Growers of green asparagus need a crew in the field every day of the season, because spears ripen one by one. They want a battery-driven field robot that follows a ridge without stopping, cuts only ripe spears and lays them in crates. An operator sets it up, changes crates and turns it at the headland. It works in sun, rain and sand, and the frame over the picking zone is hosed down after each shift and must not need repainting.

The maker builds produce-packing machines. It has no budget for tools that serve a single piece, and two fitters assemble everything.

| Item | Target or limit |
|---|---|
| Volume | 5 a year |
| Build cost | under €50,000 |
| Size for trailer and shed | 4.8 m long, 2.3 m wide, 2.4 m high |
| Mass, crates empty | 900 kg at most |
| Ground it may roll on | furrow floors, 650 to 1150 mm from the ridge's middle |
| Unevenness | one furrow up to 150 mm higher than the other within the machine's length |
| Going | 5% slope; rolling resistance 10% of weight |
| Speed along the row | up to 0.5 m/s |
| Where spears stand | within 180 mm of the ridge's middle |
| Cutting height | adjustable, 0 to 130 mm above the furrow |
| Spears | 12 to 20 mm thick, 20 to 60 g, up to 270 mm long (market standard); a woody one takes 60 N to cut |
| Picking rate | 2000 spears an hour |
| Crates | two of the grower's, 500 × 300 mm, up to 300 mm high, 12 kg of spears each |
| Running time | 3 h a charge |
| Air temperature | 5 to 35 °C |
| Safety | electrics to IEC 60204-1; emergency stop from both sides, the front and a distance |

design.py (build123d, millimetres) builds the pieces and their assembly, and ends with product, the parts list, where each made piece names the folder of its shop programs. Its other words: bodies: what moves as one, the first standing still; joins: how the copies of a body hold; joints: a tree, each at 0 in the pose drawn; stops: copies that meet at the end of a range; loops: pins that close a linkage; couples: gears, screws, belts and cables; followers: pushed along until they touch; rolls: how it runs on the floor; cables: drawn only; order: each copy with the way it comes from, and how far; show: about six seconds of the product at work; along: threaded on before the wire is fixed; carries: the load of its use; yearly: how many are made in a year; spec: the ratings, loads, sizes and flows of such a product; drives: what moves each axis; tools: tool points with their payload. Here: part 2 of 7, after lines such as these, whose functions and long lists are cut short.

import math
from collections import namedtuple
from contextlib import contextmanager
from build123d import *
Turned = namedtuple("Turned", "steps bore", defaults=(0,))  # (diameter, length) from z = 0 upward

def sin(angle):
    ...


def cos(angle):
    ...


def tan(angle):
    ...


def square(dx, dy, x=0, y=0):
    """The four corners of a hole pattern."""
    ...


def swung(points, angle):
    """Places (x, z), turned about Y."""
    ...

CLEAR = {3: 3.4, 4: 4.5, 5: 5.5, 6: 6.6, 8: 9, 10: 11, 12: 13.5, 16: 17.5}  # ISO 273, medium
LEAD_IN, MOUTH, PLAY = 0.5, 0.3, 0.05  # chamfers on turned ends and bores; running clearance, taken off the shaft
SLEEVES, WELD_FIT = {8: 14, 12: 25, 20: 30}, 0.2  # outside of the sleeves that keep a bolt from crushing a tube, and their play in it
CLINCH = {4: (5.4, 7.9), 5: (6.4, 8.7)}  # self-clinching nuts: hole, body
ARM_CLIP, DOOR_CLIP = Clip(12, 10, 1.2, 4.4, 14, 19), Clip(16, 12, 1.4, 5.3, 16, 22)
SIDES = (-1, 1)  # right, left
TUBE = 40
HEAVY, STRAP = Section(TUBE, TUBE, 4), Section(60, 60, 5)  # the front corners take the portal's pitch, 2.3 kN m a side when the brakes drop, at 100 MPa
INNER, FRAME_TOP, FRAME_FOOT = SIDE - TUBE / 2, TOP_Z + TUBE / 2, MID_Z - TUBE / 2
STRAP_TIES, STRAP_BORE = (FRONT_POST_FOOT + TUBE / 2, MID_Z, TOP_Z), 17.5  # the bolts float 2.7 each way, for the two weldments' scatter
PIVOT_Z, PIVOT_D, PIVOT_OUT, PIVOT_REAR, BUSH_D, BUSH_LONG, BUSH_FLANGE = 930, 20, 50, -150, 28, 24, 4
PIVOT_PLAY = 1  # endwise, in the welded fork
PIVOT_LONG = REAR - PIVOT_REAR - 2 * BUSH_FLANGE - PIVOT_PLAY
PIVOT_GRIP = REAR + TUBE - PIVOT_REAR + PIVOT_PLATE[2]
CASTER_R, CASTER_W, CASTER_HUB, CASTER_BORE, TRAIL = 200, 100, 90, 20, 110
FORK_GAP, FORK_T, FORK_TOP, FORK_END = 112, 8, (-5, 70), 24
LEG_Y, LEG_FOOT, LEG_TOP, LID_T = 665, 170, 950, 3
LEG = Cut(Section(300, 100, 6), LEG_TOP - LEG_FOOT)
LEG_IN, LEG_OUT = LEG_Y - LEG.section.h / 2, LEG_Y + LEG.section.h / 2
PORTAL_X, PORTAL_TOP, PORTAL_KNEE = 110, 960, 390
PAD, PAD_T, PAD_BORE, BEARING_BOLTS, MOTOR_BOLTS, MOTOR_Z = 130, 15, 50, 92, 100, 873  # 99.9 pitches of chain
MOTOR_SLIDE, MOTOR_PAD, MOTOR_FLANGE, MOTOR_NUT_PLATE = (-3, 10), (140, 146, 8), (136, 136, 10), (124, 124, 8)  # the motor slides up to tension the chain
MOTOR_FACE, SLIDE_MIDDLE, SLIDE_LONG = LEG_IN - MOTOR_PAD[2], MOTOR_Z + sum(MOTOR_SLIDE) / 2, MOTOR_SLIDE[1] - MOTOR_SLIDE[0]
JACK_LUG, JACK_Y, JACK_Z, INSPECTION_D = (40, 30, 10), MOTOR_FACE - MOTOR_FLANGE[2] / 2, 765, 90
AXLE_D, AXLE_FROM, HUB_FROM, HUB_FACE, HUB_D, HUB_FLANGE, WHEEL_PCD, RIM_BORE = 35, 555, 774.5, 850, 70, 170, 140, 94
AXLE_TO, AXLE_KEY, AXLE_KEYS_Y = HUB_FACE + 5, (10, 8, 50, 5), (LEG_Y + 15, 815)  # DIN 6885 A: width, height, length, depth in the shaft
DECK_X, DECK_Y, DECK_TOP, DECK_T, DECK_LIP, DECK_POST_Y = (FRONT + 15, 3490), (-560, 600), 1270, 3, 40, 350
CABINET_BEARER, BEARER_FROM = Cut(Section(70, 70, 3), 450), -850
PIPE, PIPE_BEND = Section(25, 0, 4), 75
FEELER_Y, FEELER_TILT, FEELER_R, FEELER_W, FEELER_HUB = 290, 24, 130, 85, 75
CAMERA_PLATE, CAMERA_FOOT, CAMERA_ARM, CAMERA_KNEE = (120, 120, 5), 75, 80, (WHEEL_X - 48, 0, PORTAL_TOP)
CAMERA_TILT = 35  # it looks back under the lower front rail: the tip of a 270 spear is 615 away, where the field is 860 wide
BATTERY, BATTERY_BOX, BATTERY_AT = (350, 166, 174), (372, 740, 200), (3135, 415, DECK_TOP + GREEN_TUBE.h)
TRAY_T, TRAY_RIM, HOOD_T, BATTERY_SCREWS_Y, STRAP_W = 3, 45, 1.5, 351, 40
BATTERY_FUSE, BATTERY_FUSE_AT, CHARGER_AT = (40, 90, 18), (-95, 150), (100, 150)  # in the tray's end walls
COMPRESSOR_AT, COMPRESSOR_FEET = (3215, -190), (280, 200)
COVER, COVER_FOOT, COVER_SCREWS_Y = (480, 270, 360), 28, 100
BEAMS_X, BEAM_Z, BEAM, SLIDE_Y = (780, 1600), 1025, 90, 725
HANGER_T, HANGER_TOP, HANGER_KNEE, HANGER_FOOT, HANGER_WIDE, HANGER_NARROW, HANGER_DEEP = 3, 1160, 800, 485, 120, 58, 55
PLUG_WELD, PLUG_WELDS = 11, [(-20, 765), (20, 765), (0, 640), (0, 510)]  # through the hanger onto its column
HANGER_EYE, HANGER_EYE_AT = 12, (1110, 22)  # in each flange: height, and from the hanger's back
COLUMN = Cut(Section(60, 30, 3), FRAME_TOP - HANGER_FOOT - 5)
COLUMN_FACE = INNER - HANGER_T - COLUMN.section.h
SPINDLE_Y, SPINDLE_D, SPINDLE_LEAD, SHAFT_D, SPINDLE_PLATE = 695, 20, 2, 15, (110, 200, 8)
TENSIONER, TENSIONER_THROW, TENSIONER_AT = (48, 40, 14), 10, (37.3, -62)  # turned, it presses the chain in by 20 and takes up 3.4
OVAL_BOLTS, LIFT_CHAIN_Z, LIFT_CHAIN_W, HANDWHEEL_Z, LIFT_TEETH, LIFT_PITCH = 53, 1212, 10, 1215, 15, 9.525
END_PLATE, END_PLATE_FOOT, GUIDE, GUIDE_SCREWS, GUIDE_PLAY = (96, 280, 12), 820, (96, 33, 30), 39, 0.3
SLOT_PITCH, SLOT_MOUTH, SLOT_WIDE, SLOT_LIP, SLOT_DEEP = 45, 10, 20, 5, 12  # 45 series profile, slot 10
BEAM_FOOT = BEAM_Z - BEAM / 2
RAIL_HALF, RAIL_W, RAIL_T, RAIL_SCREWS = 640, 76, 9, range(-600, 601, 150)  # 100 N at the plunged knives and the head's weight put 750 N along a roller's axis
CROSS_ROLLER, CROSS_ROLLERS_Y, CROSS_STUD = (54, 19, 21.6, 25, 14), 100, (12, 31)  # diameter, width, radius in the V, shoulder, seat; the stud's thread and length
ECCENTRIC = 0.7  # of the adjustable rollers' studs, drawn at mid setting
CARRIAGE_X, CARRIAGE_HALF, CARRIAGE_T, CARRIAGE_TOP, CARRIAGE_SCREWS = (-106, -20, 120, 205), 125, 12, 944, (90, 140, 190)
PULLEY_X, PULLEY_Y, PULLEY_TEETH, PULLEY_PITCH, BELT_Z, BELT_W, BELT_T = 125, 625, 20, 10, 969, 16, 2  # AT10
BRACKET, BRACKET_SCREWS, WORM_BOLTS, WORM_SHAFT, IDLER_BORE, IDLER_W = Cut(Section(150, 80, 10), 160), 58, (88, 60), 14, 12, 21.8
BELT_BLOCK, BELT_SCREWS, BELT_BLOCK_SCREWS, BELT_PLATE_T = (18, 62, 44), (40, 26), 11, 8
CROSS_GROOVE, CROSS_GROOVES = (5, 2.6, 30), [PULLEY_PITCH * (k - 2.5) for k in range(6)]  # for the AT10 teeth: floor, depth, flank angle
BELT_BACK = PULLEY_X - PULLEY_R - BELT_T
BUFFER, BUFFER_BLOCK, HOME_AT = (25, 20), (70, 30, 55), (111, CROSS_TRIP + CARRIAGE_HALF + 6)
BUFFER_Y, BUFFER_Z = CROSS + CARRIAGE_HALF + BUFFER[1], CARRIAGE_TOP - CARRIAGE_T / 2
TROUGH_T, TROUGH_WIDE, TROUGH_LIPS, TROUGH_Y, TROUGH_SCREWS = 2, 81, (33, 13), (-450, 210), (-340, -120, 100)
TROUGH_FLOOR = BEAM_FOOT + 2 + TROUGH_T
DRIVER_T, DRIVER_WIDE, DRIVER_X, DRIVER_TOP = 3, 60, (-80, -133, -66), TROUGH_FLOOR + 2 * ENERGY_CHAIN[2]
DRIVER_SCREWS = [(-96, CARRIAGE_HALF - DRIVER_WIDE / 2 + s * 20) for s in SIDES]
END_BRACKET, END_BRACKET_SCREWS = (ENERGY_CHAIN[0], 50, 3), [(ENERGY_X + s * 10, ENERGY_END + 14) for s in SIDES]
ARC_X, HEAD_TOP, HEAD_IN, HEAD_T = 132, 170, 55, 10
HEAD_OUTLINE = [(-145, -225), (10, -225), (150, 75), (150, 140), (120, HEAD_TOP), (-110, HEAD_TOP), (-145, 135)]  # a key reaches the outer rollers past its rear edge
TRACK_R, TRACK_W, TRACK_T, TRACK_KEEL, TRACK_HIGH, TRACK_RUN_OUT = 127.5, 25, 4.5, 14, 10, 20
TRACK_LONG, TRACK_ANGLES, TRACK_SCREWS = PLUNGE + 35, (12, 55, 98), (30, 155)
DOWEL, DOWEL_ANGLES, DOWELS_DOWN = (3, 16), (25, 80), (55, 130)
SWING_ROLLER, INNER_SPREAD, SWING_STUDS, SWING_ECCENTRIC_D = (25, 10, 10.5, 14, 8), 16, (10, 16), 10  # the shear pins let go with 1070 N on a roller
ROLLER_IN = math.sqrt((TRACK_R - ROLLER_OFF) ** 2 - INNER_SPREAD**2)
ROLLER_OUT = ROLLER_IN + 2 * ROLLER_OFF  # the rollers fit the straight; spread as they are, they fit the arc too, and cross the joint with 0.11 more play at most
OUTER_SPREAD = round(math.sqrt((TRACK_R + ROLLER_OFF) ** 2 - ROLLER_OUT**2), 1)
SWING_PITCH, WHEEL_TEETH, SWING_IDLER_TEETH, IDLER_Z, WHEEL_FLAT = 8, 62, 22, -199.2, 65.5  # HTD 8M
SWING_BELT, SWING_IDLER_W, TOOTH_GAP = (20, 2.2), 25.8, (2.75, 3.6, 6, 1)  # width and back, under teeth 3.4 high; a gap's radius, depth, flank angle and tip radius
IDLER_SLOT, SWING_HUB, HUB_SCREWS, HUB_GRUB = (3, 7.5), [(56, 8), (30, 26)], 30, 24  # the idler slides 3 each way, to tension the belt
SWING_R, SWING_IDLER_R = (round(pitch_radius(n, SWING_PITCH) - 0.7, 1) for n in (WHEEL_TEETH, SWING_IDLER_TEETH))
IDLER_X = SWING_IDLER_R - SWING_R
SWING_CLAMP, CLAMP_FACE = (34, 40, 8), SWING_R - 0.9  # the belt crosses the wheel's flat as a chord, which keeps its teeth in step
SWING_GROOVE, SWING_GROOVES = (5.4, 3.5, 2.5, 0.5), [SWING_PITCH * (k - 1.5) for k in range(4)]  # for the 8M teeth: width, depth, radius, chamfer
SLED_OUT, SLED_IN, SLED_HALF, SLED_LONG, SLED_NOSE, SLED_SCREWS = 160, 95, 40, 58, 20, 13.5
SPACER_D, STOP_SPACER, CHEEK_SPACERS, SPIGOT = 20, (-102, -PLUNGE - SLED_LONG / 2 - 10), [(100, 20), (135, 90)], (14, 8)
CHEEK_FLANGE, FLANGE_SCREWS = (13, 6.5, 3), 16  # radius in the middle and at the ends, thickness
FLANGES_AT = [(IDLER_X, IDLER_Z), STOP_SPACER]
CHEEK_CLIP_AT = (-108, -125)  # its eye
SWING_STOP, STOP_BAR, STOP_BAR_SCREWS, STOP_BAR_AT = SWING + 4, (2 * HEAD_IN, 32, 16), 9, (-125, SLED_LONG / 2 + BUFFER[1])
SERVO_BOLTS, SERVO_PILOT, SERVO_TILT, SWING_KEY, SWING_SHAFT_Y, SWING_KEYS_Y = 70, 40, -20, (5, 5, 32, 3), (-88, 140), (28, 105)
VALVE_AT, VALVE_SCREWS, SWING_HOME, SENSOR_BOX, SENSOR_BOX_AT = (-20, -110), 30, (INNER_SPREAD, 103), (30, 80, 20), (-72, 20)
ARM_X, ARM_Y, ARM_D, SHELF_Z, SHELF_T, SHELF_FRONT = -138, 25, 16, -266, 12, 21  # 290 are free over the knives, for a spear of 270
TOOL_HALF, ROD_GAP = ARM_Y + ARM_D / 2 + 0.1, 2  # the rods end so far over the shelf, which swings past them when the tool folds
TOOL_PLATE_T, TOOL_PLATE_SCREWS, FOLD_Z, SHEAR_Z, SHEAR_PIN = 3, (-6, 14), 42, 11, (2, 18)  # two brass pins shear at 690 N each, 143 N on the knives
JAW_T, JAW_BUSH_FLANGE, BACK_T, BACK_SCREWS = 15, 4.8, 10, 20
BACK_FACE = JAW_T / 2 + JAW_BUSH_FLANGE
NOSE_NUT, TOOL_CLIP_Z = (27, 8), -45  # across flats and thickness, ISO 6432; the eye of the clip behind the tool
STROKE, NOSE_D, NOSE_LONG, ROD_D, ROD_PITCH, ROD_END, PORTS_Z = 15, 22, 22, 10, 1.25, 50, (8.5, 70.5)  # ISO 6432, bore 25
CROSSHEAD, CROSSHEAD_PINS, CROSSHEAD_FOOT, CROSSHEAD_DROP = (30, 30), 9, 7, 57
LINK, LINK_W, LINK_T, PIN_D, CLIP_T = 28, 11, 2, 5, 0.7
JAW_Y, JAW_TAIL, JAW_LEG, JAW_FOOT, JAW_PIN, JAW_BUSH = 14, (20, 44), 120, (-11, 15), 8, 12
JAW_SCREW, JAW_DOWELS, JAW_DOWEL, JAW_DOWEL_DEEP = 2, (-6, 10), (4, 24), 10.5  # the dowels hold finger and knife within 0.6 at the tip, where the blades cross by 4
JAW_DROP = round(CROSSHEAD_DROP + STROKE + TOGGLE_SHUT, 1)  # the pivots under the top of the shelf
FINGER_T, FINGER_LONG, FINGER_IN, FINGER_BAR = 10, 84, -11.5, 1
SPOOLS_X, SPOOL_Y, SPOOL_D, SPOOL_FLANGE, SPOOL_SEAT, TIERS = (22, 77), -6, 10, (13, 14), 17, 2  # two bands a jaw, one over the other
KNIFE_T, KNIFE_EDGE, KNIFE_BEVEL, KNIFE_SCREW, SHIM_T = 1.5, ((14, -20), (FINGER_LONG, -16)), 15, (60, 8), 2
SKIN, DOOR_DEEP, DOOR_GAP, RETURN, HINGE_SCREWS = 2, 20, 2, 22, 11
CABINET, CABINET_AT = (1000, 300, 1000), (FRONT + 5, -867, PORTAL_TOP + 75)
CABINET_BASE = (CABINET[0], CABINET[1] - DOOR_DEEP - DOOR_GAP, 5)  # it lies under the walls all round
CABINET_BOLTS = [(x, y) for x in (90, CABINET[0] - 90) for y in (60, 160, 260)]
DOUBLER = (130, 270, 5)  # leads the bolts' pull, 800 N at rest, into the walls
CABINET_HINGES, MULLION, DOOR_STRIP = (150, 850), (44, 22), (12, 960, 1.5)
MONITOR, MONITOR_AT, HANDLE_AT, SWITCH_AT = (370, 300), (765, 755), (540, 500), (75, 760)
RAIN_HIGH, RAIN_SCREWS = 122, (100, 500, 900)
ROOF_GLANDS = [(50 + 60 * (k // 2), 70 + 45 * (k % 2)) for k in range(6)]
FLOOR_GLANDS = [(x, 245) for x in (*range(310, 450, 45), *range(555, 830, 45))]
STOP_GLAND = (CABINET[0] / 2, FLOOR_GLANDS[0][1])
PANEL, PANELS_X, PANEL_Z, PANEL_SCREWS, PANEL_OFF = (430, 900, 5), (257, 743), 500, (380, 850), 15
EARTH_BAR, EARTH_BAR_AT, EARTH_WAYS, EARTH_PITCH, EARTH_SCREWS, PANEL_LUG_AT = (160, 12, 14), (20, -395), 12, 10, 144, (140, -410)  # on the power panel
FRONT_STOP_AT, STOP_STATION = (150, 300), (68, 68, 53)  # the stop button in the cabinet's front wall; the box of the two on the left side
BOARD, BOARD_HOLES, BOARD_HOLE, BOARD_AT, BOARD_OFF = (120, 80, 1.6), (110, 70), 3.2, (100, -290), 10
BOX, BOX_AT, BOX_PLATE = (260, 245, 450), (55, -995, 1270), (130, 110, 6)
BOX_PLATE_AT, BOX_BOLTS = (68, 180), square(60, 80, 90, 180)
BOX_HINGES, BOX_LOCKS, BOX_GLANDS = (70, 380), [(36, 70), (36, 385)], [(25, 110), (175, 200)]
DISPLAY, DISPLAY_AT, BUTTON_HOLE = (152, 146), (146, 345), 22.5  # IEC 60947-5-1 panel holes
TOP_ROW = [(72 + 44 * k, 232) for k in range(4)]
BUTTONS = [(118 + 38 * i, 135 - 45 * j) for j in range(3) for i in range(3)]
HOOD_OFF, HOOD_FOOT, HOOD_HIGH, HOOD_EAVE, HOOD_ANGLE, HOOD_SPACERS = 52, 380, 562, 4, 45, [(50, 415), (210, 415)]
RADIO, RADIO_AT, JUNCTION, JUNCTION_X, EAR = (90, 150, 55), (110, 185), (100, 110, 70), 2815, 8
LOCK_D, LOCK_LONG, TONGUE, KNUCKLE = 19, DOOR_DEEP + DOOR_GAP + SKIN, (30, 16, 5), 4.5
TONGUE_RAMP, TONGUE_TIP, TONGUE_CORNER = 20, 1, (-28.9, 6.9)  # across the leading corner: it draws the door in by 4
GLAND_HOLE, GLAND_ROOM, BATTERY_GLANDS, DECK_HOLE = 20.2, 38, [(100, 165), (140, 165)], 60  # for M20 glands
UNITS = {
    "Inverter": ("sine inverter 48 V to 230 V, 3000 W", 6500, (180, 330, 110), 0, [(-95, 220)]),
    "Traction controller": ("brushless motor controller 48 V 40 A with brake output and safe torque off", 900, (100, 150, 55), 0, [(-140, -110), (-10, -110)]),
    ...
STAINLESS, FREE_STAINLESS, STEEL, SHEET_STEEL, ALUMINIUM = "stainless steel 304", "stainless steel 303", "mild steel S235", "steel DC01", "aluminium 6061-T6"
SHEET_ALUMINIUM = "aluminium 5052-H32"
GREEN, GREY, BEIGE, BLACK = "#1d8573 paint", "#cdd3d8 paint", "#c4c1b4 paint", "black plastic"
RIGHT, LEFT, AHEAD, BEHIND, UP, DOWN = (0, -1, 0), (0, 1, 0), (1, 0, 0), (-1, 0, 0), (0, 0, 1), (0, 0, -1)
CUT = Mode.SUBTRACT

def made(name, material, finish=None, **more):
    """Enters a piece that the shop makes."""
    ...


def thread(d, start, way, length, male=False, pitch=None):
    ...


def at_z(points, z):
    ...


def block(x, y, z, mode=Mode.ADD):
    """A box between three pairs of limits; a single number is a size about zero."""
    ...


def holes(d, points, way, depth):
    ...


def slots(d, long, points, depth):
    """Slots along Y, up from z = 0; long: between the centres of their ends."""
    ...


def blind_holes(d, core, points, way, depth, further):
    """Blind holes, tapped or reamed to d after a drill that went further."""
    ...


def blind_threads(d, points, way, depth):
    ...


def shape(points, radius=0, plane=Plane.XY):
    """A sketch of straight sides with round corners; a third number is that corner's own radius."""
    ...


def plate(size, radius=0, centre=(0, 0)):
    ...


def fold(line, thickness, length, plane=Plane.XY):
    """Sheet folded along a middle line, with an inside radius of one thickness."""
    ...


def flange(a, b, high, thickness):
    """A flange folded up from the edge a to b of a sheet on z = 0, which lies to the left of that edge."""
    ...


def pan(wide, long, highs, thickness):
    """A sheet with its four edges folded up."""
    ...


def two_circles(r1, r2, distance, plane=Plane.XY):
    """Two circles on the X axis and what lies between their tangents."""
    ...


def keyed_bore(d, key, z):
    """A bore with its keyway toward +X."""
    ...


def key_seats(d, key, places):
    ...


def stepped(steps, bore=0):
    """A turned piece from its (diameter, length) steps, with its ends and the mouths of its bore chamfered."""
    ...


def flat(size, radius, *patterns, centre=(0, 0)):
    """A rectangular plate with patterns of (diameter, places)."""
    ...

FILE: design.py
@made("Motor pad", STEEL, GREEN)
def make_motor_pad():
    with BuildPart() as piece:
        plate(MOTOR_PAD, 10)
        slots(PAD_BORE, SLIDE_LONG, [(0, 0)], MOTOR_PAD[2])
        slots(CLEAR[8], SLIDE_LONG, square(MOTOR_BOLTS, MOTOR_BOLTS), MOTOR_PAD[2])
    return piece.part


@made("Motor nut plate", STEEL, "zinc steel")
def make_motor_nut_plate():
    with BuildPart() as piece:
        flat(MOTOR_NUT_PLATE, 10, (PAD_BORE, [(0, 0)]), (8, square(MOTOR_BOLTS, MOTOR_BOLTS)))
    return piece.part


@made("Jack lug", STEEL, GREEN)
def make_jack_lug():
    with BuildPart() as piece:
        flat(JACK_LUG, 2, (8, [(0, 0)]), centre=(0, LEG_IN - JACK_Y - JACK_LUG[1] / 2))
    return piece.part


LID, LID_SCREWS = (LEG.section.w, LEG.section.h - 1, LID_T), [(0, s * (LEG.section.h - LEG.section.wall) / 2) for s in SIDES]


@made("Leg cap", STEEL, GREEN)
def make_leg_cap():
    with BuildPart() as piece:
        plate(LID, 9)
    return piece.part


@made("Leg lid", STEEL, GREEN)
def make_leg_lid():
    with BuildPart() as piece:
        plate(LID, 9)
        block(2 * PORTAL_X - 80, LEG.section.h + 8, (0, LID_T))
        holes(CLEAR[3], at_z(LID_SCREWS, 0), UP, LID_T)
        holes(6, [(-120, 0, 0)], UP, LID_T)  # drain
    return piece.part


CAMERA_SEAT = Rot(0, CAMERA_TILT, 0) * Pos(CAMERA_ARM, 0, 0)


@made("Camera plate", STEEL, GREEN)
def make_camera_plate():
    long, wide, thick = CAMERA_PLATE
    with BuildPart() as piece:
        fold([(-CAMERA_FOOT, thick / 2), (thick / 2 * tan(CAMERA_TILT / 2), thick / 2), *swung([(long, thick / 2)], CAMERA_TILT)], thick, wide, Plane.XZ.offset(-wide / 2))
        holes(6.8, [CAMERA_SEAT.position], (sin(CAMERA_TILT), 0, cos(CAMERA_TILT)), thick)  # for the 1/4-20 UNC tripod screw
    return piece.part


@made("Floor doubler", STEEL, GREY)
def make_floor_doubler():
    with BuildPart() as piece:
        flat(DOUBLER, 4, (CLEAR[8], CABINET_BOLTS[:3]), centre=(SKIN + DOUBLER[0] / 2, CABINET[1] - SKIN - DOUBLER[1] / 2))
    return piece.part


@made("Cabinet base", STEEL, GREEN)
def make_cabinet_base():
    with BuildPart() as piece:
        flat(CABINET_BASE, 2 * SKIN, (CLEAR[8], CABINET_BOLTS), centre=(CABINET[0] / 2, CABINET[1] - CABINET_BASE[1] / 2))
        with BuildSketch():
            for first, last in (FLOOR_GLANDS[0:4:3], FLOOR_GLANDS[4::6]):
                SlotCenterPoint(((first[0] + last[0]) / 2, first[1]), first, GLAND_ROOM)
            with Locations(STOP_GLAND):
                Circle(GLAND_ROOM / 2)
        extrude(amount=CABINET_BASE[2], mode=CUT)
    return piece.part


@made("Console plate", STAINLESS)
def make_console_plate():
    with BuildPart() as piece:
        flat(BOX_PLATE, 5, (6, BOX_BOLTS), centre=BOX_PLATE_AT)
    return piece.part


@made("Cross carriage", ALUMINIUM)
def make_cross_carriage():
    (rear, notch, wing, front), stem = CARRIAGE_X, HEAD_IN + HEAD_T
    half = [(notch, 50), (rear, 50), (rear, CARRIAGE_HALF), (wing, CARRIAGE_HALF), (wing, stem), (front, stem)]  # the raised arm passes through the notch
    with BuildPart() as piece:
        extrude(shape(half + [(x, -y) for x, y in half[::-1]], 6), CARRIAGE_T)
        tops = [(x, s * (HEAD_IN + HEAD_T / 2)) for x in CARRIAGE_SCREWS for s in SIDES]
        clamp = [(BELT_BACK - BELT_BLOCK[0] / 2, s * BELT_BLOCK_SCREWS) for s in SIDES]
        for d, points in ((CROSS_ROLLER[4], CROSS_ROLLERS), (CLEAR[5], tops + clamp), (5, DRIVER_SCREWS)):
            holes(d, at_z(points, 0), UP, CARRIAGE_T)
    return piece.part


CROSS_ROLLERS = square(RAIL_W + 2 * (CROSS_ROLLER[2] + PLAY), 2 * CROSS_ROLLERS_Y)
ARC_SCREWS, ARC_DOWELS = ([(-TRACK_R * cos(a), TRACK_R * sin(a)) for a in angles] for angles in (TRACK_ANGLES, DOWEL_ANGLES))
STRAIGHT_SCREWS, STRAIGHT_DOWELS = ([(-TRACK_R, -z) for z in places] for places in (TRACK_SCREWS, DOWELS_DOWN))
STOP_SCREWS = swung([(STOP_BAR_AT[0] + s * STOP_BAR_SCREWS, STOP_BAR_AT[1] + STOP_BAR[2] / 2) for s in SIDES], SWING_STOP)
SERVO_SCREWS = swung(square(SERVO_BOLTS, SERVO_BOLTS), SERVO_TILT)
CHEEK_FLANGE_SCREWS = [(x, z + s * FLANGE_SCREWS) for x, z in FLANGES_AT for s in SIDES]


def unit_screws(size, x, y):
    return [(x, y + s * (size[1] / 2 + EAR)) for s in SIDES]


def head_plate(*patterns):
    extrude(shape(HEAD_OUTLINE, 8), HEAD_T)
    located = (DOWEL[0], ARC_DOWELS + STRAIGHT_DOWELS), (SPIGOT[0], CHEEK_SPACERS)  # reamed: they hold the four tracks in line
    for d, points in (*located, (4, ARC_SCREWS + STRAIGHT_SCREWS), (5, CHEEK_FLANGE_SCREWS), (CLEAR[6], [STOP_SPACER, *STOP_SCREWS]), *patterns):
        holes(d, at_z(points, 0), UP, HEAD_T)
    slots(IDLER_SLOT[1], 2 * IDLER_SLOT[0], [(IDLER_X, IDLER_Z)], HEAD_T)
    blind_threads(5, [(x - ARC_X, HEAD_TOP, HEAD_T / 2) for x in CARRIAGE_SCREWS], RIGHT, 14)


@made("Bearing cheek", ALUMINIUM)
def make_bearing_cheek():
    with BuildPart() as piece:
        head_plate((24, [(0, 0)]), (6, [(0, s * OVAL_BOLTS / 2) for s in SIDES]))
    return piece.part


@made("Motor cheek", ALUMINIUM)
def make_motor_cheek():
    with BuildPart() as piece:
        valve = [(VALVE_AT[0] + s * VALVE_SCREWS / 2, VALVE_AT[1]) for s in SIDES]
        clip = (CHEEK_CLIP_AT[0], CHEEK_CLIP_AT[1] + ARM_CLIP.reach)
        head_plate((SERVO_PILOT, [(0, 0)]), (5, SERVO_SCREWS), (4, [*valve, clip]), (5, unit_screws(SENSOR_BOX, *SENSOR_BOX_AT)), (12, [SWING_HOME]))  # M12 x 1, for the home switch
    return piece.part


@made("Cheek flange", STAINLESS)
def make_cheek_flange():
    middle, end, thick = CHEEK_FLANGE
    with BuildPart() as piece:
        for turn in (90, -90):
            extrude(two_circles(middle, end, FLANGE_SCREWS + IDLER_SLOT[0], Plane.XY.rotated((0, 0, turn))), thick)
        holes(CLEAR[6], [(0, 0, 0)], UP, thick)
        slots(CLEAR[5], 2 * IDLER_SLOT[0], [(0, s * FLANGE_SCREWS) for s in SIDES], thick)
    return piece.part


def tooth_grooves(half, places, size):
    """Grooves across the top of a belt's clamp; half: one flank as (from the middle, depth), from the mouth down."""
    section = [(-u, size[2] - v, *r) for u, v, *r in half] + [(u, size[2] - v, *r) for u, v, *r in half[::-1]]
    for x in places:
        extrude(shape([(x + u, *rest) for u, *rest in section], plane=Plane.XZ), size[1] / 2, both=True, mode=CUT)


@made("Cross belt plate", ALUMINIUM)
def make_cross_belt_plate():
    size, (floor, deep, flank) = (BELT_BLOCK[1], BELT_SCREWS[1] + 14, BELT_PLATE_T), CROSS_GROOVE
    with BuildPart() as piece:
        flat(size, 1, (CLEAR[4], square(*BELT_SCREWS)))
        tooth_grooves([(floor / 2 + deep * tan(flank), 0), (floor / 2, deep)], CROSS_GROOVES, size)
    return piece.part


@made("Swing belt plate", STAINLESS)
def make_swing_belt_plate():
    wide, deep, radius, edge = SWING_GROOVE
    with BuildPart() as piece:
        flat(SWING_CLAMP, 1, (5, [(0, s * SLED_SCREWS) for s in SIDES]))
        tooth_grooves([(wide / 2 + edge, 0), (wide / 2, edge), (wide / 2, deep, radius)], SWING_GROOVES, SWING_CLAMP)
    return piece.part


@made("Tool back", ALUMINIUM)
def make_tool_back():
    high, notch = JAW_DROP + 12 - SHELF_T, NOSE_NUT[0] / 2 + 0.5
    half = [(notch, -NOSE_NUT[1] - 2, 2), (notch, 0), (26, 0), (26, -high, 8)]  # the notch clears the cylinder's nut
    with BuildPart() as piece:
        extrude(shape(half + [(-y, *rest) for y, *rest in half[::-1]]), BACK_T)
        holes(6, [(s * JAW_Y, SHELF_T - JAW_DROP, 0) for s in SIDES], UP, BACK_T)
        holes(4, [(0, SHELF_T + TOOL_CLIP_Z + ARM_CLIP.reach, 0)], UP, BACK_T)
        blind_threads(5, [(s * BACK_SCREWS, 0, BACK_T / 2) for s in SIDES], RIGHT, 15)
    return piece.part


@made("Tool plate", STAINLESS)
def make_tool_plate():
    rear, top = TOOL_PLATE_SCREWS[0] - 7, FOLD_Z + ARM_D / 2
    with BuildPart() as piece:
        extrude(shape([(rear, -SHELF_T - 1), (SHELF_FRONT, -SHELF_T - 1), (SHELF_FRONT, 0), (ARM_D / 2, top, 6), (-ARM_D / 2, top, 6), (rear, 0)], 3), TOOL_PLATE_T)
        for d, points in ((CLEAR[6], [(x, -SHELF_T / 2) for x in TOOL_PLATE_SCREWS]), (PIN_D, [(0, FOLD_Z)]), (SHEAR_PIN[0], [(0, SHEAR_Z)])):
            holes(d, at_z(points, 0), UP, TOOL_PLATE_T)
    return piece.part


@made("Toggle link", STAINLESS)
def make_toggle_link():
    with BuildPart() as piece:
        extrude(two_circles(LINK_W / 2, LINK_W / 2, LINK), LINK_T)
        holes(PIN_D, [(0, 0, 0), (LINK, 0, 0)], UP, LINK_T)
    return piece.part


def finger_holes(dowel, screw, thick):
    """The holes that finger, shim and knife share."""
    for d, points in ((dowel, [(0, y) for y in JAW_DOWELS]), (CLEAR[6], [(0, JAW_SCREW)]), (screw, [KNIFE_SCREW])):
        holes(d, at_z(points, 0), UP, thick)


@made("Knife", "stainless steel 420")
def make_knife():
    heel, tip = (Vector(*p) for p in KNIFE_EDGE)
    with BuildPart() as piece:
        extrude(shape([(-JAW_T / 2, JAW_FOOT[0], 2), (JAW_T / 2, JAW_FOOT[0], 2), *KNIFE_EDGE, (FINGER_LONG, JAW_FOOT[1], 4), (-JAW_T / 2, JAW_FOOT[1], 2)]), KNIFE_T)
        finger_holes(JAW_DOWEL[0] + 0.1, CLEAR[5], KNIFE_T)
        along = (tip - heel).normalized()
        bevel = Plane(origin=heel - along * 6, x_dir=Vector(UP).cross(along), z_dir=along)
        extrude(shape([(0, 0), (2 / tan(KNIFE_BEVEL), 2), (0, 2)], plane=bevel), (tip - heel).length + 12, mode=CUT)
    return piece.part


@made("Knife shim", STAINLESS)
def make_knife_shim():
    with BuildPart() as piece:
        root, end = JAW_T / 2, KNIFE_SCREW[0] + 10
        extrude(shape([(-root, JAW_FOOT[0]), (root, JAW_FOOT[0]), (root, FINGER_BAR), (end, FINGER_BAR), (end, JAW_FOOT[1]), (-root, JAW_FOOT[1])], 2), SHIM_T)
        finger_holes(JAW_DOWEL[0] + 0.1, CLEAR[5], SHIM_T)
    return piece.part


@made("Lock tongue", STAINLESS)
def make_lock_tongue():
    with BuildPart() as piece:
        plate((TONGUE[0] + 9, TONGUE[1], TONGUE[2]), 4, (4.5 - TONGUE[0] / 2, 0))
        block(8.2, 8.2, (0, TONGUE[2]), CUT)  # for the lock's 8 mm square
        ramp, rise = Plane(origin=(*TONGUE_CORNER, TONGUE_TIP), x_dir=(1, -1, 0), z_dir=(-1, -1, 0)), TONGUE[2] - TONGUE_TIP
        extrude(shape([(0, 0), (rise / tan(TONGUE_RAMP), rise), (0, rise)], plane=ramp), TONGUE[0], both=True, mode=CUT)
    return piece.part


def enclosure_end(size, *patterns):
    """A floor, or a roof upside down, with a return for the door's seal; its two reliefs are welded shut."""
    wide, front = size[0], DOOR_DEEP + DOOR_GAP
    flat((wide, size[1] - front, SKIN), 2 * SKIN, *patterns, centre=(wide / 2, (size[1] + front) / 2))
    block((RETURN - SKIN, wide - RETURN + SKIN), (front, front + 3 * SKIN), (0, SKIN), CUT)
    block((RETURN, wide - RETURN), (front + 2 * SKIN, front + 3 * SKIN), (0, SKIN))
    flange((RETURN, front + 2 * SKIN), (wide - RETURN, front + 2 * SKIN), RETURN, SKIN)


def turned_over(size, points):
    return [(size[0] - x, y) for x, y in points]


@made("Cabinet floor", SHEET_STEEL, GREY)
def make_cabinet_floor():
    with BuildPart() as piece:
        enclosure_end(CABINET, (CLEAR[8], CABINET_BOLTS), (GLAND_HOLE, [*FLOOR_GLANDS, STOP_GLAND]))
    return piece.part


@made("Cabinet roof", SHEET_STEEL, GREY)
def make_cabinet_roof():
    with BuildPart() as piece:
        enclosure_end(CABINET, (GLAND_HOLE, turned_over(CABINET, ROOF_GLANDS)))
    return piece.part


@made("Console floor", SHEET_STEEL, BEIGE)
def make_console_floor():
    with BuildPart() as piece:
        enclosure_end(BOX, (CLEAR[6], BOX_BOLTS), (GLAND_HOLE, BOX_GLANDS))
    return piece.part


RADIO_SCREWS = [(RADIO_AT[0] + s * (RADIO[1] / 2 + EAR), RADIO_AT[1]) for s in SIDES]


@made("Console roof", SHEET_STEEL, BEIGE)
def make_console_roof():
    with BuildPart() as piece:
        enclosure_end(BOX, (CLINCH[5][0], turned_over(BOX, RADIO_SCREWS)), (12, turned_over(BOX, [RADIO_AT])))  # the receiver's own gland comes through
    return piece.part


@made("Door strip", SHEET_STEEL, GREY)
def make_door_strip():
    with BuildPart() as piece:
        plate(DOOR_STRIP, 2)
    return piece.part


EARTH_BAR_SCREWS = [(EARTH_BAR_AT[0] + s * EARTH_SCREWS / 2, EARTH_BAR_AT[1]) for s in SIDES]
EARTH_CLAMPS = [EARTH_PITCH * (k - (EARTH_WAYS - 1) / 2) for k in range(EARTH_WAYS)]


def mounting_panel(number, *patterns):
    units = [p for _, _, size, panel, spots in UNITS.values() if panel == number for spot in spots for p in unit_screws(size, *spot)]
    flat(PANEL, 5, (CLEAR[6], square(*PANEL_SCREWS)), (5, units), (6, [PANEL_LUG_AT]), *patterns)


@made("Power panel", SHEET_ALUMINIUM, "aluminium")
def make_power_panel():
    with BuildPart() as piece:
        mounting_panel(0, (3, square(*BOARD_HOLES, *BOARD_AT)), (5, EARTH_BAR_SCREWS))
    return piece.part


@made("Control panel", SHEET_ALUMINIUM, "aluminium")
def make_control_panel():
    with BuildPart() as piece:
        mounting_panel(1)
    return piece.part


@made("Driver board", "FR4", "green plastic")
def make_driver_board():
    with BuildPart() as piece:
        flat(BOARD, 0, (BOARD_HOLE, square(*BOARD_HOLES)))
    return piece.part


# ---- Folded sheet


@made("Hanger", STAINLESS)
def make_hanger():
    wide, narrow = HANGER_WIDE - 2 * HANGER_T, HANGER_NARROW - 2 * HANGER_T
    corners = [(narrow, HANGER_FOOT), (wide, HANGER_KNEE), (wide, HANGER_TOP), (-wide, HANGER_TOP), (-wide, HANGER_KNEE), (-narrow, HANGER_FOOT)]
    with BuildPart() as piece:
        extrude(shape(corners), HANGER_T)
        for k in (0, 1, 3, 4):
            a, b = Vector(*corners[k]), Vector(*corners[k + 1])
            relief = (b - a).normalized() * HANGER_T / 2  # between the two flanges at the knee
            flange(*((a + relief, b) if k in (1, 4) else (a, b - relief)), HANGER_DEEP, HANGER_T)
        holes(PLUG_WELD, at_z(PLUG_WELDS, 0), UP, HANGER_T)
        holes(HANGER_EYE, [(-HANGER_WIDE / 2, *HANGER_EYE_AT)], AHEAD, HANGER_WIDE)
    return piece.part


@made("Chain trough", SHEET_ALUMINIUM, "aluminium")
def make_chain_trough():
    (inner, outer), low = (-BEAM / 2 - u for u in (TROUGH_T / 2, TROUGH_WIDE - TROUGH_T / 2)), TROUGH_T / 2
    with BuildPart() as piece:
        fold([(inner, TROUGH_LIPS[0]), (inner, low), (outer, low), (outer, TROUGH_LIPS[1])], TROUGH_T, TROUGH_Y[1] - TROUGH_Y[0], Plane.XZ.offset(-TROUGH_Y[1]))
        holes(CLEAR[8], [(-BEAM / 2, y, BEAM_Z - SLOT_PITCH / 2 - TROUGH_FLOOR + TROUGH_T) for y in TROUGH_SCREWS], BEHIND, TROUGH_T)
        holes(CLINCH[5][0], at_z(END_BRACKET_SCREWS, 0), UP, TROUGH_T)
    return piece.part


@made("Chain driver", SHEET_ALUMINIUM, "aluminium")
def make_chain_driver():
    (foot, upright, end), low, high = DRIVER_X, DRIVER_T / 2, DRIVER_TOP - CARRIAGE_TOP
    with BuildPart() as piece:
        fold([(foot, low), (upright + low, low), (upright + low, high - low), (end, high - low)], DRIVER_T, DRIVER_WIDE, Plane.XZ.offset(-CARRIAGE_HALF))
        holes(CLEAR[5], at_z(DRIVER_SCREWS, 0), UP, DRIVER_T)
        holes(CLINCH[5][0], at_z(END_BRACKET_SCREWS, high), DOWN, DRIVER_T)
    return piece.part


COVER_SCREWS = square(COVER[0] + COVER_FOOT + 4, 2 * COVER_SCREWS_Y)
DECK_HOLES = [(3300, -440), (3275, -15)]


@made("Deck", STEEL, GREEN)
def make_deck():
    rear, front, top = DECK_X[0] + DECK_T / 2, DECK_X[1] - DECK_T / 2, DECK_TOP - DECK_T / 2
    with BuildPart() as piece:
        fold([(rear, PORTAL_TOP), (rear, top), (front, top), (front, DECK_TOP - DECK_LIP)], DECK_T, DECK_Y[1] - DECK_Y[0], Plane.XZ.offset(-DECK_Y[1]))
        block((DECK_X[0], DECK_X[0] + DECK_T), (DECK_Y[0], BEARER_FROM + CABINET_BEARER.length + 5), (PORTAL_TOP, PORTAL_TOP + CABINET_BEARER.section.w + 5), CUT)
        holes(CLEAR[6], [(COMPRESSOR_AT[0] + x, COMPRESSOR_AT[1] + y, DECK_TOP) for x, y in square(*COMPRESSOR_FEET) + COVER_SCREWS], DOWN, DECK_T)
        holes(DECK_HOLE, at_z(DECK_HOLES, DECK_TOP), DOWN, DECK_T)
    return piece.part


@made("Compressor cover", STAINLESS)
def make_compressor_cover():
    half, low = COVER[0] / 2, HOOD_T / 2
    with BuildPart() as piece:
        fold([(-half - COVER_FOOT, low), (-half, low), (-half, COVER[2]), (half, COVER[2]), (half, low), (half + COVER_FOOT, low)], HOOD_T, COVER[1], Plane.XZ.offset(-COVER[1] / 2))
        holes(CLEAR[6], at_z(COVER_SCREWS, 0), UP, HOOD_T)
    return piece.part


def battery_hood_screws(s):
    return [(s * (BATTERY_BOX[0] / 2 + HOOD_T), y, 28) for y in (-300, 300)]


FUSE_SCREWS = [(BATTERY_FUSE_AT[0] + u, TRAY_T - BATTERY_BOX[1] / 2, BATTERY_FUSE_AT[1]) for _, u in unit_screws(BATTERY_FUSE, 0, 0)]


@made("Battery tray", STEEL, GREEN)
def make_battery_tray():
    with BuildPart() as piece:
        pan(*BATTERY_BOX[:2], (BATTERY_BOX[2], TRAY_RIM) * 2, TRAY_T)
        holes(CLEAR[6], [(0, s * BATTERY_SCREWS_Y, 0) for s in SIDES], UP, TRAY_T)
        holes(GLAND_HOLE, [(x, -BATTERY_BOX[1] / 2, z) for x, z in BATTERY_GLANDS], LEFT, TRAY_T)
        holes(CLINCH[5][0], FUSE_SCREWS, RIGHT, TRAY_T)
        holes(GLAND_HOLE, [(CHARGER_AT[0], BATTERY_BOX[1] / 2, CHARGER_AT[1])], RIGHT, TRAY_T)
        for s in SIDES:
            holes(CLINCH[5][0], battery_hood_screws(s), (-s, 0, 0), HOOD_T + TRAY_T)
    return piece.part


@made("Battery strap", STAINLESS)
def make_battery_strap():
    leg, foot, top = 2 * BATTERY[1] + 6, BATTERY_SCREWS_Y + 8, BATTERY[2] + SKIN / 2
    with BuildPart() as piece:
        fold([(-foot, SKIN / 2), (-leg, SKIN / 2), (-leg, top), (leg, top), (leg, SKIN / 2), (foot, SKIN / 2)], SKIN, STRAP_W, Plane.YZ.offset(-STRAP_W / 2))
        holes(CLEAR[6], [(0, s * BATTERY_SCREWS_Y, 0) for s in SIDES], UP, SKIN)
    return piece.part

@made("Battery hood", STAINLESS)
def make_battery_hood():
    half, top, long = (BATTERY_BOX[0] + HOOD_T) / 2, BATTERY_BOX[2] + 4, BATTERY_BOX[1] + 10
    with BuildPart() as piece:
        fold([(-half, 5), (-half, top), (half, top), (half, 5)], HOOD_T, long, Plane.XZ.offset(-long / 2))
        for s in SIDES:
            holes(CLEAR[5], battery_hood_screws(s), (-s, 0, 0), HOOD_T)
    return piece.part


SEAM = DOOR_DEEP + DOOR_GAP / 2


def hinge_screws(x, heights, leaf):
    """The screws of the leaves on the door (-1) or on the body (1)."""
    return [(x, SEAM + leaf * HINGE_SCREWS, z + s * 15) for z in heights for s in SIDES]


def enclosure_wall(size, stretch=slice(None)):
    """The wall from one return to the other, or a stretch of it up to a seam in the back."""
    wide, deep, high = size
    front, t = DOOR_DEEP + DOOR_GAP + SKIN / 2, SKIN / 2
    line = [(RETURN, front), (t, front), (t, deep - t), *[(wide - RETURN, deep - t)] * (stretch != slice(None)), (wide - t, deep - t), (wide - t, front), (wide - RETURN, front)]
    fold(line[stretch], SKIN, high - 2 * SKIN, Plane.XY.offset(SKIN))


@made("Mullion", SHEET_STEEL, GREY)
def make_mullion():
    half, t = MULLION[0] / 2, SKIN / 2
    with BuildPart() as piece:
        fold([(half, t), (t - half, t), (t - half, MULLION[1])], SKIN, CABINET[2] - 2 * RETURN)
    return piece.part


def rain_screws(y):
    return [(x, y, CABINET[2] - 22) for x in RAIN_SCREWS]


@made("Cabinet wall", SHEET_STEEL, GREY)
def make_cabinet_wall():
    with BuildPart() as piece:
        enclosure_wall(CABINET)
        holes(CLINCH[4][0], hinge_screws(0, CABINET_HINGES, 1), AHEAD, SKIN)
        holes(CLINCH[4][0], hinge_screws(CABINET[0], CABINET_HINGES, 1), BEHIND, SKIN)
        holes(BUTTON_HOLE, [(0, *SWITCH_AT)], AHEAD, SKIN)
        holes(BUTTON_HOLE, [(CABINET[0], *FRONT_STOP_AT)], BEHIND, SKIN)
        holes(CLINCH[5][0], rain_screws(CABINET[1]), RIGHT, SKIN)
    return piece.part


@made("Console wall", SHEET_STEEL, BEIGE)
def make_console_wall():
    with BuildPart() as piece:
        enclosure_wall(BOX, slice(4))
        holes(CLEAR[6], [(x, BOX[1], z) for x, z in HOOD_SPACERS], RIGHT, SKIN)
    return piece.part


@made("Console side", SHEET_STEEL, BEIGE)
def make_console_side():
    with BuildPart() as piece:
        enclosure_wall(BOX, slice(3, None))
        holes(CLINCH[4][0], hinge_screws(BOX[0], BOX_HINGES, 1), BEHIND, SKIN)
    return piece.part


DOOR_WIDE = (CABINET[0] - DOOR_GAP) / 2
DOOR_MIDDLES = {"Rear door": (DOOR_WIDE / 2, CABINET[2] / 2), "Front door": (CABINET[0] - DOOR_WIDE / 2, CABINET[2] / 2), "Console door": (BOX[0] / 2, BOX[2] / 2)}


def screen_screws(size, at):
    return square(size[0] - 12, size[1] - 12, *at)


def door(name, wide, high, hinge_side, hinges, *patterns, screen=None):
    """A door pan, face down; its places are given on the enclosure's front."""
    mx, mz = DOOR_MIDDLES[name]
    pan(wide, high, [DOOR_DEEP] * 4, SKIN)
    holes(CLINCH[4][0], [(x, mz - z, y) for x, y, z in hinge_screws(hinge_side * wide / 2, hinges, -1)], (-hinge_side, 0, 0), SKIN)
    if screen:
        (w, h), (x, z) = screen
        block((x - mx - w / 2 + 12, x - mx + w / 2 - 12), (mz - z - h / 2 + 12, mz - z + h / 2 - 12), (0, SKIN), CUT)
        patterns += ((CLEAR[3], screen_screws(*screen)),)
    for d, points in patterns:
        holes(d, [(x - mx, mz - z, 0) for x, z in points], UP, SKIN)


@made("Rear door", SHEET_STEEL, GREY)
def make_rear_door():
    with BuildPart() as piece:
        door("Rear door", DOOR_WIDE, CABINET[2], -1, CABINET_HINGES)
    return piece.part


@made("Front door", SHEET_STEEL, GREY)
def make_front_door():
    with BuildPart() as piece:
        door("Front door", DOOR_WIDE, CABINET[2], 1, CABINET_HINGES, (LOCK_D + 0.3, [HANDLE_AT]), screen=(MONITOR, MONITOR_AT))
    return piece.part


@made("Console door", SHEET_STEEL, BEIGE)
def make_console_door():
    with BuildPart() as piece:
        door("Console door", BOX[0], BOX[2], 1, BOX_HINGES, (LOCK_D + 0.3, BOX_LOCKS), (BUTTON_HOLE, TOP_ROW + BUTTONS), screen=(DISPLAY, DISPLAY_AT))
    return piece.part


RAIN_FRONT = DOOR_DEEP + DOOR_GAP + 2 * SKIN


@made("Rain cover", STAINLESS)
def make_rain_cover():
    front, back, top = RAIN_FRONT + HOOD_T / 2, CABINET[1] + HOOD_T / 2, CABINET[2]
    with BuildPart() as piece:
        fold([(front, top), (front, top + RAIN_HIGH), (back, top + RAIN_HIGH - (back - front) * tan(23)), (back, top - 35)], HOOD_T, CABINET[0], Plane.YZ)
        holes(CLEAR[5], rain_screws(CABINET[1]), LEFT, HOOD_T)
    return piece.part


@made("Console hood", STAINLESS)
def make_console_hood():
    back, low = BOX[1] + HOOD_OFF + HOOD_T / 2, BOX[2] + HOOD_EAVE
    ridge = (HOOD_HIGH - low) / tan(HOOD_ANGLE) - HOOD_EAVE
    with BuildPart() as piece:
        fold([(back, HOOD_FOOT), (back, HOOD_HIGH), (ridge, HOOD_HIGH), (-HOOD_EAVE, low)], HOOD_T, BOX[0] + 2 * HOOD_EAVE, Plane.YZ.offset(-HOOD_EAVE))
        holes(CLEAR[6], [(x, BOX[1] + HOOD_OFF, z) for x, z in HOOD_SPACERS], LEFT, HOOD_T)
    return piece.part


# ---- Milled pieces

GUIDE_FLOOR = COLUMN_FACE - GUIDE_PLAY - SLIDE_Y - END_PLATE[2]


@made("Lift guide", "acetal (POM)", "white plastic")
def make_lift_guide():
    (wide, deep, high), gap = GUIDE, COLUMN.section.w / 2 + GUIDE_PLAY
    with BuildPart() as piece:
        extrude(shape([(-wide / 2, 0), (wide / 2, 0), (wide / 2, deep), (gap, deep), (gap, GUIDE_FLOOR, 4.5), (-gap, GUIDE_FLOOR, 4.5), (-gap, deep), (-wide / 2, deep)], 1), high)
        blind_threads(6, [(s * GUIDE_SCREWS, 0, high / 2) for s in SIDES], LEFT, 20)
    return piece.part


@made("Buffer block", ALUMINIUM)
def make_buffer_block():
    wide, thick, high = BUFFER_BLOCK
    with BuildPart() as piece:
        flat(BUFFER_BLOCK, 2, (CLEAR[8], [(s * SLOT_PITCH / 2, 0) for s in SIDES]))
        blind_threads(6, [(0, -thick / 2, BUFFER_Z - BEAM_FOOT + high)], LEFT, 12)
    return piece.part


@made("Belt block", ALUMINIUM)
def make_belt_block():
    thick, long, high = BELT_BLOCK
    with BuildPart() as piece:
        plate((long, high, thick), 1, (0, high / 2))
        holes(4, at_z(square(*BELT_SCREWS, 0, BELT_Z - CARRIAGE_TOP), 0), UP, thick)
        blind_threads(5, [(s * BELT_BLOCK_SCREWS, 0, thick / 2) for s in SIDES], LEFT, 14)
    return piece.part


INNER_STUDS, OUTER_STUDS = ([(-r, s * spread) for s in SIDES] for r, spread in ((ROLLER_IN, INNER_SPREAD), (ROLLER_OUT, OUTER_SPREAD + ECCENTRIC)))
STUD_LOCKS = [(s * (SLED_HALF - SWING_STUDS[1] / 2), z) for s in SIDES for _, z in OUTER_STUDS]


@made("Swing carriage", ALUMINIUM)
def make_swing_carriage():
    half = [(-SLED_OUT, SLED_HALF), (-SLED_IN, SLED_HALF), (-CLAMP_FACE - SWING_BELT[1], SLED_NOSE)]
    with BuildPart() as piece:
        extrude(shape(half + [(x, -y) for x, y in half[::-1]], 1), SLED_LONG)
        holes(CLEAR[8], [(ARM_X, s * ARM_Y, 0) for s in SIDES], UP, SLED_LONG)
        holes(CLEAR[5], [(-SLED_OUT, s * SLED_SCREWS, SLED_LONG / 2) for s in SIDES], AHEAD, SLED_OUT)
        holes(SWING_ECCENTRIC_D, [(x, -SLED_HALF, SLED_LONG / 2 + z) for x, z in OUTER_STUDS], LEFT, 2 * SLED_HALF)
        holes(5, [(-SLED_OUT, y, SLED_LONG / 2 + z) for y, z in STUD_LOCKS], AHEAD, SLED_OUT - ROLLER_OUT)
        for s in SIDES:
            blind_threads(SWING_ROLLER[4], [(x, s * SLED_HALF, SLED_LONG / 2 + z) for x, z in INNER_STUDS], (0, -s, 0), SWING_STUDS[0] + 2)
    return piece.part


@made("Stop bar", ALUMINIUM)
def make_stop_bar():
    with BuildPart() as piece:
        flat(STOP_BAR, 1, (6, [(0, 0)]))
        for s in SIDES:
            blind_threads(6, [(s * HEAD_IN, k * STOP_BAR_SCREWS, STOP_BAR[2] / 2) for k in SIDES], (-s, 0, 0), 17)
    return piece.part


@made("Swing wheel", ALUMINIUM)
def make_swing_wheel():
    (radius, deep, flank, tip), wide = TOOTH_GAP, SWING_BELT[0]
    gap = two_circles(radius, radius + deep * sin(flank), deep)
    with BuildPart() as piece:
        with BuildSketch() as sketch:
            Circle(SWING_R)
            with PolarLocations(SWING_R - deep + radius, WHEEL_TEETH, 180 / WHEEL_TEETH):  # in step with the clamp's grooves
                add(gap, mode=CUT)
            fillet(sketch.vertices().filter_by(lambda v: math.hypot(v.X, v.Y) > SWING_R - 0.01 and abs(v.Y) > 0.01), tip)
            with Locations((-WHEEL_FLAT - 10, 0)):
                Rectangle(20, 2 * SWING_R, mode=CUT)  # the belt's clamp passes 2 over this flat at the least
            with PolarLocations(44, 6, 30):
                Circle(12, mode=CUT)
        extrude(amount=wide)
        holes(SHAFT_D, [(0, 0, 0)], UP, wide)
        holes(5, at_z(square(HUB_SCREWS, HUB_SCREWS), 0), UP, wide)
    return piece.part


@made("Tool shelf", ALUMINIUM)
def make_tool_shelf():
    back = BACK_FACE + BACK_T
    with BuildPart() as piece:
        patterns = (NOSE_D + 0.5, [(0, 0)]), (CLEAR[5], [(BACK_T / 2 - back, s * BACK_SCREWS) for s in SIDES])  # for the nose M22 x 1.5, ISO 6432
        flat((back + SHELF_FRONT, 2 * TOOL_HALF, SHELF_T), 3, *patterns, centre=((SHELF_FRONT - back) / 2, 0))
        for s in SIDES:
            blind_threads(6, [(x, s * TOOL_HALF, SHELF_T / 2) for x in TOOL_PLATE_SCREWS], (0, -s, 0), 15)
    return piece.part


@made("Crosshead", ALUMINIUM)
def make_crosshead():
    with BuildPart() as piece:
        flat((*CROSSHEAD, JAW_T), 3, (PIN_D, [(s * CROSSHEAD_PINS, 0) for s in SIDES]), centre=(0, CROSSHEAD[1] / 2 - CROSSHEAD_FOOT))
        holes(ROD_D, [(0, CROSSHEAD[1] - CROSSHEAD_FOOT, JAW_T / 2)], RIGHT, CROSSHEAD[1])
    return piece.part


@made("Jaw lever", ALUMINIUM)
def make_jaw_lever():
    """X runs from the pivot down to the foot, Y outward."""
    (out, up), (inner, outer) = JAW_TAIL, JAW_FOOT
    with BuildPart() as piece:
        extrude(shape([(JAW_LEG, inner, 1), (JAW_LEG, outer, 1), (-2, outer, 20), (-up - 1, out + 10, 6), (-up - 10, out - 2, 6), (-6, inner, 10)]), JAW_T)
        holes(JAW_BUSH, [(0, 0, 0)], UP, JAW_T)
        holes(PIN_D, [(-up, out, 0)], UP, JAW_T)
        blind_threads(6, [(JAW_LEG, JAW_SCREW, JAW_T / 2)], BEHIND, 15)
        blind_holes(JAW_DOWEL[0], JAW_DOWEL[0] - 0.2, [(JAW_LEG, y, JAW_T / 2) for y in JAW_DOWELS], BEHIND, JAW_DOWEL_DEEP + 2, 1)
    return piece.part


@made("Finger", ALUMINIUM)
def make_finger():
    root, inner, outer, (near, far) = -JAW_T / 2, FINGER_IN, JAW_FOOT[1], (SPOOLS_X[0] + 6, SPOOLS_X[1] - 6)
    with BuildPart() as piece:
        extrude(shape([(root, inner, 1), (near, inner), (near, FINGER_BAR), (far, FINGER_BAR), (far, inner), (FINGER_LONG, inner), (FINGER_LONG, outer), (root, outer, 1)], 4.5), FINGER_T)
        finger_holes(JAW_DOWEL[0], 5, FINGER_T)
        holes(5, [(x, SPOOL_Y, 0) for x in SPOOLS_X], UP, FINGER_T)
    return piece.part


# ---- Turned pieces, with their threads at the major diameter

FORK_GRIP, NUT_END, BUSH_SEAT = FORK_GAP + 2 * FORK_T, (16, 27), (BUSH_D, BUSH_LONG + 1)
LINK_GRIP = JAW_T + 2 * LINK_T + 0.4
TURNED = {
    "Pivot pin": Turned([NUT_END, (PIVOT_D - PLAY, PIVOT_GRIP + PIVOT_PLAY), NUT_END]),  # its nuts seat on the shoulders and don't squeeze the fork
    "Caster axle": Turned([NUT_END, (CASTER_BORE - PLAY, FORK_GRIP - 1), NUT_END]),
    "Caster spacer": Turned([(26, (FORK_GAP - CASTER_HUB) / 2 - 0.2)], CASTER_BORE + 0.5),
    "Pivot tube": Turned([(PIVOT_OUT, PIVOT_LONG)], 24),
    "Pivot bush": Turned([(40, BUSH_FLANGE), (BUSH_D + 0.08, BUSH_LONG)], PIVOT_D + 0.1),  # the bore closes as it is pressed in
    "Pivot sleeve": Turned([(SLEEVES[PIVOT_D], TUBE)], PIVOT_D + 0.2),
    "Strap sleeve": Turned([(SLEEVES[12], STRAP.h)], STRAP_BORE),
    "Post sleeve": Turned([(SLEEVES[8], TUBE)], CLEAR[8]),
    "Drive axle": Turned([(AXLE_D - 0.04, AXLE_TO - AXLE_FROM)]),
    "Wheel hub": Turned([(HUB_D, HUB_FACE - HUB_FROM - 16), (HUB_FLANGE, 16), (RIM_BORE - 0.2, 6)], AXLE_D),
    "Axle washer": Turned([(50, 6)], CLEAR[12]),
    "Feeler stub": Turned([(PIPE.w - 2 * PIPE.wall - 0.2, 25), (30, 20), (CASTER_BORE - PLAY, FEELER_HUB + 0.5)]),
    "Feeler washer": Turned([(30, 4)], CLEAR[10]),
    "Head spacer": Turned([(SPACER_D, 2 * HEAD_IN)]),
    "Cheek spacer": Turned([(SPIGOT[0] - 0.02, SPIGOT[1]), (SPACER_D, 2 * HEAD_IN), (SPIGOT[0] - 0.02, SPIGOT[1])]),
    "Chain tensioner": Turned([(TENSIONER[0], LIFT_CHAIN_Z - LIFT_CHAIN_W / 2 - FRAME_TOP - SPINDLE_PLATE[2]), TENSIONER[1:]]),  # the chain lies on its step
    "Idler axle": Turned([(IDLER_BORE - PLAY, 2 * HEAD_IN)]),
    "Idler sleeve": Turned([(16, HEAD_IN - SWING_IDLER_W / 2 - 0.1)], IDLER_BORE + 0.2),
    "Idler stud": Turned([(18, 8), (IDLER_BORE - PLAY, IDLER_W + 0.2), (10, BRACKET.section.wall)]),
    "Swing shaft": Turned([(SHAFT_D - 0.04, SWING_SHAFT_Y[1] - SWING_SHAFT_Y[0])]),
    "Swing hub": Turned(SWING_HUB, SHAFT_D),
    "Arm rod": Turned([(ARM_D, -SHELF_Z - SLED_LONG / 2 - ROD_GAP)]),
    "Jaw bush": Turned([(16, JAW_BUSH_FLANGE - 0.1), (JAW_BUSH + 0.06, JAW_T)], JAW_PIN + 0.1),
    "Link pin": Turned([(8, 1.5), (PIN_D - 0.03, LINK_GRIP), (4, CLIP_T + 0.05), (PIN_D - 0.03, 1.5)]),
    "Band spool": Turned([SPOOL_FLANGE, (SPOOL_D, SPOOL_SEAT)], CLEAR[5]),
    "Hood spacer": Turned([(16, HOOD_OFF)]),
    "Panel boss": Turned([(18, PANEL_OFF)], 6),
}
END_THREADS = {"Head spacer": (6, 14), "Cheek spacer": (8, 19), "Arm rod": (8, 24), "Idler axle": (6, 14), "Hood spacer": (6, 12), "Drive axle": (12, 22), "Feeler stub": (10, 18)}  # size, depth


def length_of(name):
    return sum(length for _, length in TURNED[name].steps)


def end_tapped(name, both=False):
    d, depth = END_THREADS[name]
    stepped(*TURNED[name])
    blind_threads(d, [(0, 0, length_of(name))], DOWN, depth)
    if both:
        blind_threads(d, [(0, 0, 0)], UP, depth)


WHEEL_BOLTS = [(WHEEL_PCD / 2 * cos(72 * k), WHEEL_PCD / 2 * sin(72 * k)) for k in range(5)]


@made("Pivot pin", FREE_STAINLESS)
def make_pivot_pin():
    with BuildPart() as piece:
        stepped(*TURNED["Pivot pin"])
    return piece.part


@made("Caster axle", FREE_STAINLESS)
def make_caster_axle():
    with BuildPart() as piece:
        stepped(*TURNED["Caster axle"])
    return piece.part


@made("Caster spacer", FREE_STAINLESS)
def make_caster_spacer():
    with BuildPart() as piece:
        stepped(*TURNED["Caster spacer"])
    return piece.part


@made("Pivot tube", STAINLESS)
def make_pivot_tube():
    with BuildPart() as piece:
        stepped(*TURNED["Pivot tube"])
        for z, inward in ((0, UP), (PIVOT_LONG, DOWN)):
            holes(BUSH_SEAT[0], [(0, 0, z)], inward, BUSH_SEAT[1])
    return piece.part


@made("Pivot bush", "phosphor bronze")
def make_pivot_bush():
    with BuildPart() as piece:
        stepped(*TURNED["Pivot bush"])
    return piece.part


@made("Pivot sleeve", STAINLESS)
def make_pivot_sleeve():
    with BuildPart() as piece:
        stepped(*TURNED["Pivot sleeve"])
    return piece.part


@made("Strap sleeve", STAINLESS)
def make_strap_sleeve():
    with BuildPart() as piece:
        stepped(*TURNED["Strap sleeve"])
    return piece.part


@made("Post sleeve", STAINLESS)
def make_post_sleeve():
    with BuildPart() as piece:
        stepped(*TURNED["Post sleeve"])
    return piece.part


@made("Drive axle", "steel C45", "zinc steel")
def make_drive_axle():
    with BuildPart() as piece:
        end_tapped("Drive axle")
        key_seats(AXLE_D, AXLE_KEY, [y - AXLE_FROM for y in AXLE_KEYS_Y])
    return piece.part


@made("Wheel hub", "steel C45", "zinc steel")
def make_wheel_hub():
    with BuildPart() as piece:
        stepped(*TURNED["Wheel hub"])
        keyed_bore(AXLE_D, AXLE_KEY, (0, HUB_FACE - HUB_FROM + 6))
        holes(12, at_z(WHEEL_BOLTS, HUB_FACE - HUB_FROM), DOWN, 16)
    return piece.part


@made("Axle washer", FREE_STAINLESS)
def make_axle_washer():
    with BuildPart() as piece:
        stepped(*TURNED["Axle washer"])
    return piece.part


@made("Feeler stub", STEEL, GREEN)
def make_feeler_stub():
    with BuildPart() as piece:
        end_tapped("Feeler stub")
    return piece.part


@made("Feeler washer", FREE_STAINLESS)
def make_feeler_washer():
    with BuildPart() as piece:
        stepped(*TURNED["Feeler washer"])
    return piece.part


@made("Head spacer", ALUMINIUM)
def make_head_spacer():
    with BuildPart() as piece:
        end_tapped("Head spacer", both=True)
    return piece.part


@made("Cheek spacer", ALUMINIUM)
def make_cheek_spacer():
    with BuildPart() as piece:
        end_tapped("Cheek spacer", both=True)
    return piece.part


@made("Chain tensioner", "acetal (POM)", BLACK)
def make_chain_tensioner():
    with BuildPart() as piece:
        stepped(*TURNED["Chain tensioner"])
        holes(CLEAR[8], [(-TENSIONER_THROW, 0, 0)], UP, length_of("Chain tensioner"))
    return piece.part


@made("Idler axle", FREE_STAINLESS)
def make_idler_axle():
    with BuildPart() as piece:
        end_tapped("Idler axle", both=True)
    return piece.part


@made("Idler sleeve", ALUMINIUM)
def make_idler_sleeve():
    with BuildPart() as piece:
        stepped(*TURNED["Idler sleeve"])
    return piece.part


@made("Idler stud", "steel C45", "zinc steel", threads=[thread(10, (0, 0, length_of("Idler stud")), DOWN, BRACKET.section.wall, True)])
def make_idler_stud():
    with BuildPart() as piece:
        stepped(*TURNED["Idler stud"])
        holes(4, [(-10, 0, 4)], AHEAD, 20)  # for a tommy bar
    return piece.part


@made("Swing shaft", "steel C45", "zinc steel")
def make_swing_shaft():
    with BuildPart() as piece:
        stepped(*TURNED["Swing shaft"])
        key_seats(SHAFT_D, SWING_KEY, [y - SWING_SHAFT_Y[0] for y in SWING_KEYS_Y])
    return piece.part


@made("Swing hub", "steel C45", "zinc steel")
def make_swing_hub():
    with BuildPart() as piece:
        stepped(*TURNED["Swing hub"])
        keyed_bore(SHAFT_D, SWING_KEY, (0, length_of("Swing hub")))
        holes(CLEAR[5], at_z(square(HUB_SCREWS, HUB_SCREWS), 0), UP, SWING_HUB[0][1])
        holes(6, [(0, 0, HUB_GRUB)], LEFT, SWING_HUB[1][0])
    return piece.part


@made("Arm rod", ALUMINIUM)
def make_arm_rod():
    with BuildPart() as piece:
        end_tapped("Arm rod")
        for d, z in ((PIN_D, FOLD_Z), (SHEAR_PIN[0], SHEAR_Z)):
            holes(d, [(0, -ARM_D / 2, z - ROD_GAP)], LEFT, ARM_D)
    return piece.part


@made("Jaw bush", "acetal (POM)", "white plastic")
def make_jaw_bush():
    with BuildPart() as piece:
        stepped(*TURNED["Jaw bush"])
    return piece.part


@made("Link pin", FREE_STAINLESS)
def make_link_pin():
    with BuildPart() as piece:
        stepped(*TURNED["Link pin"])
    return piece.part
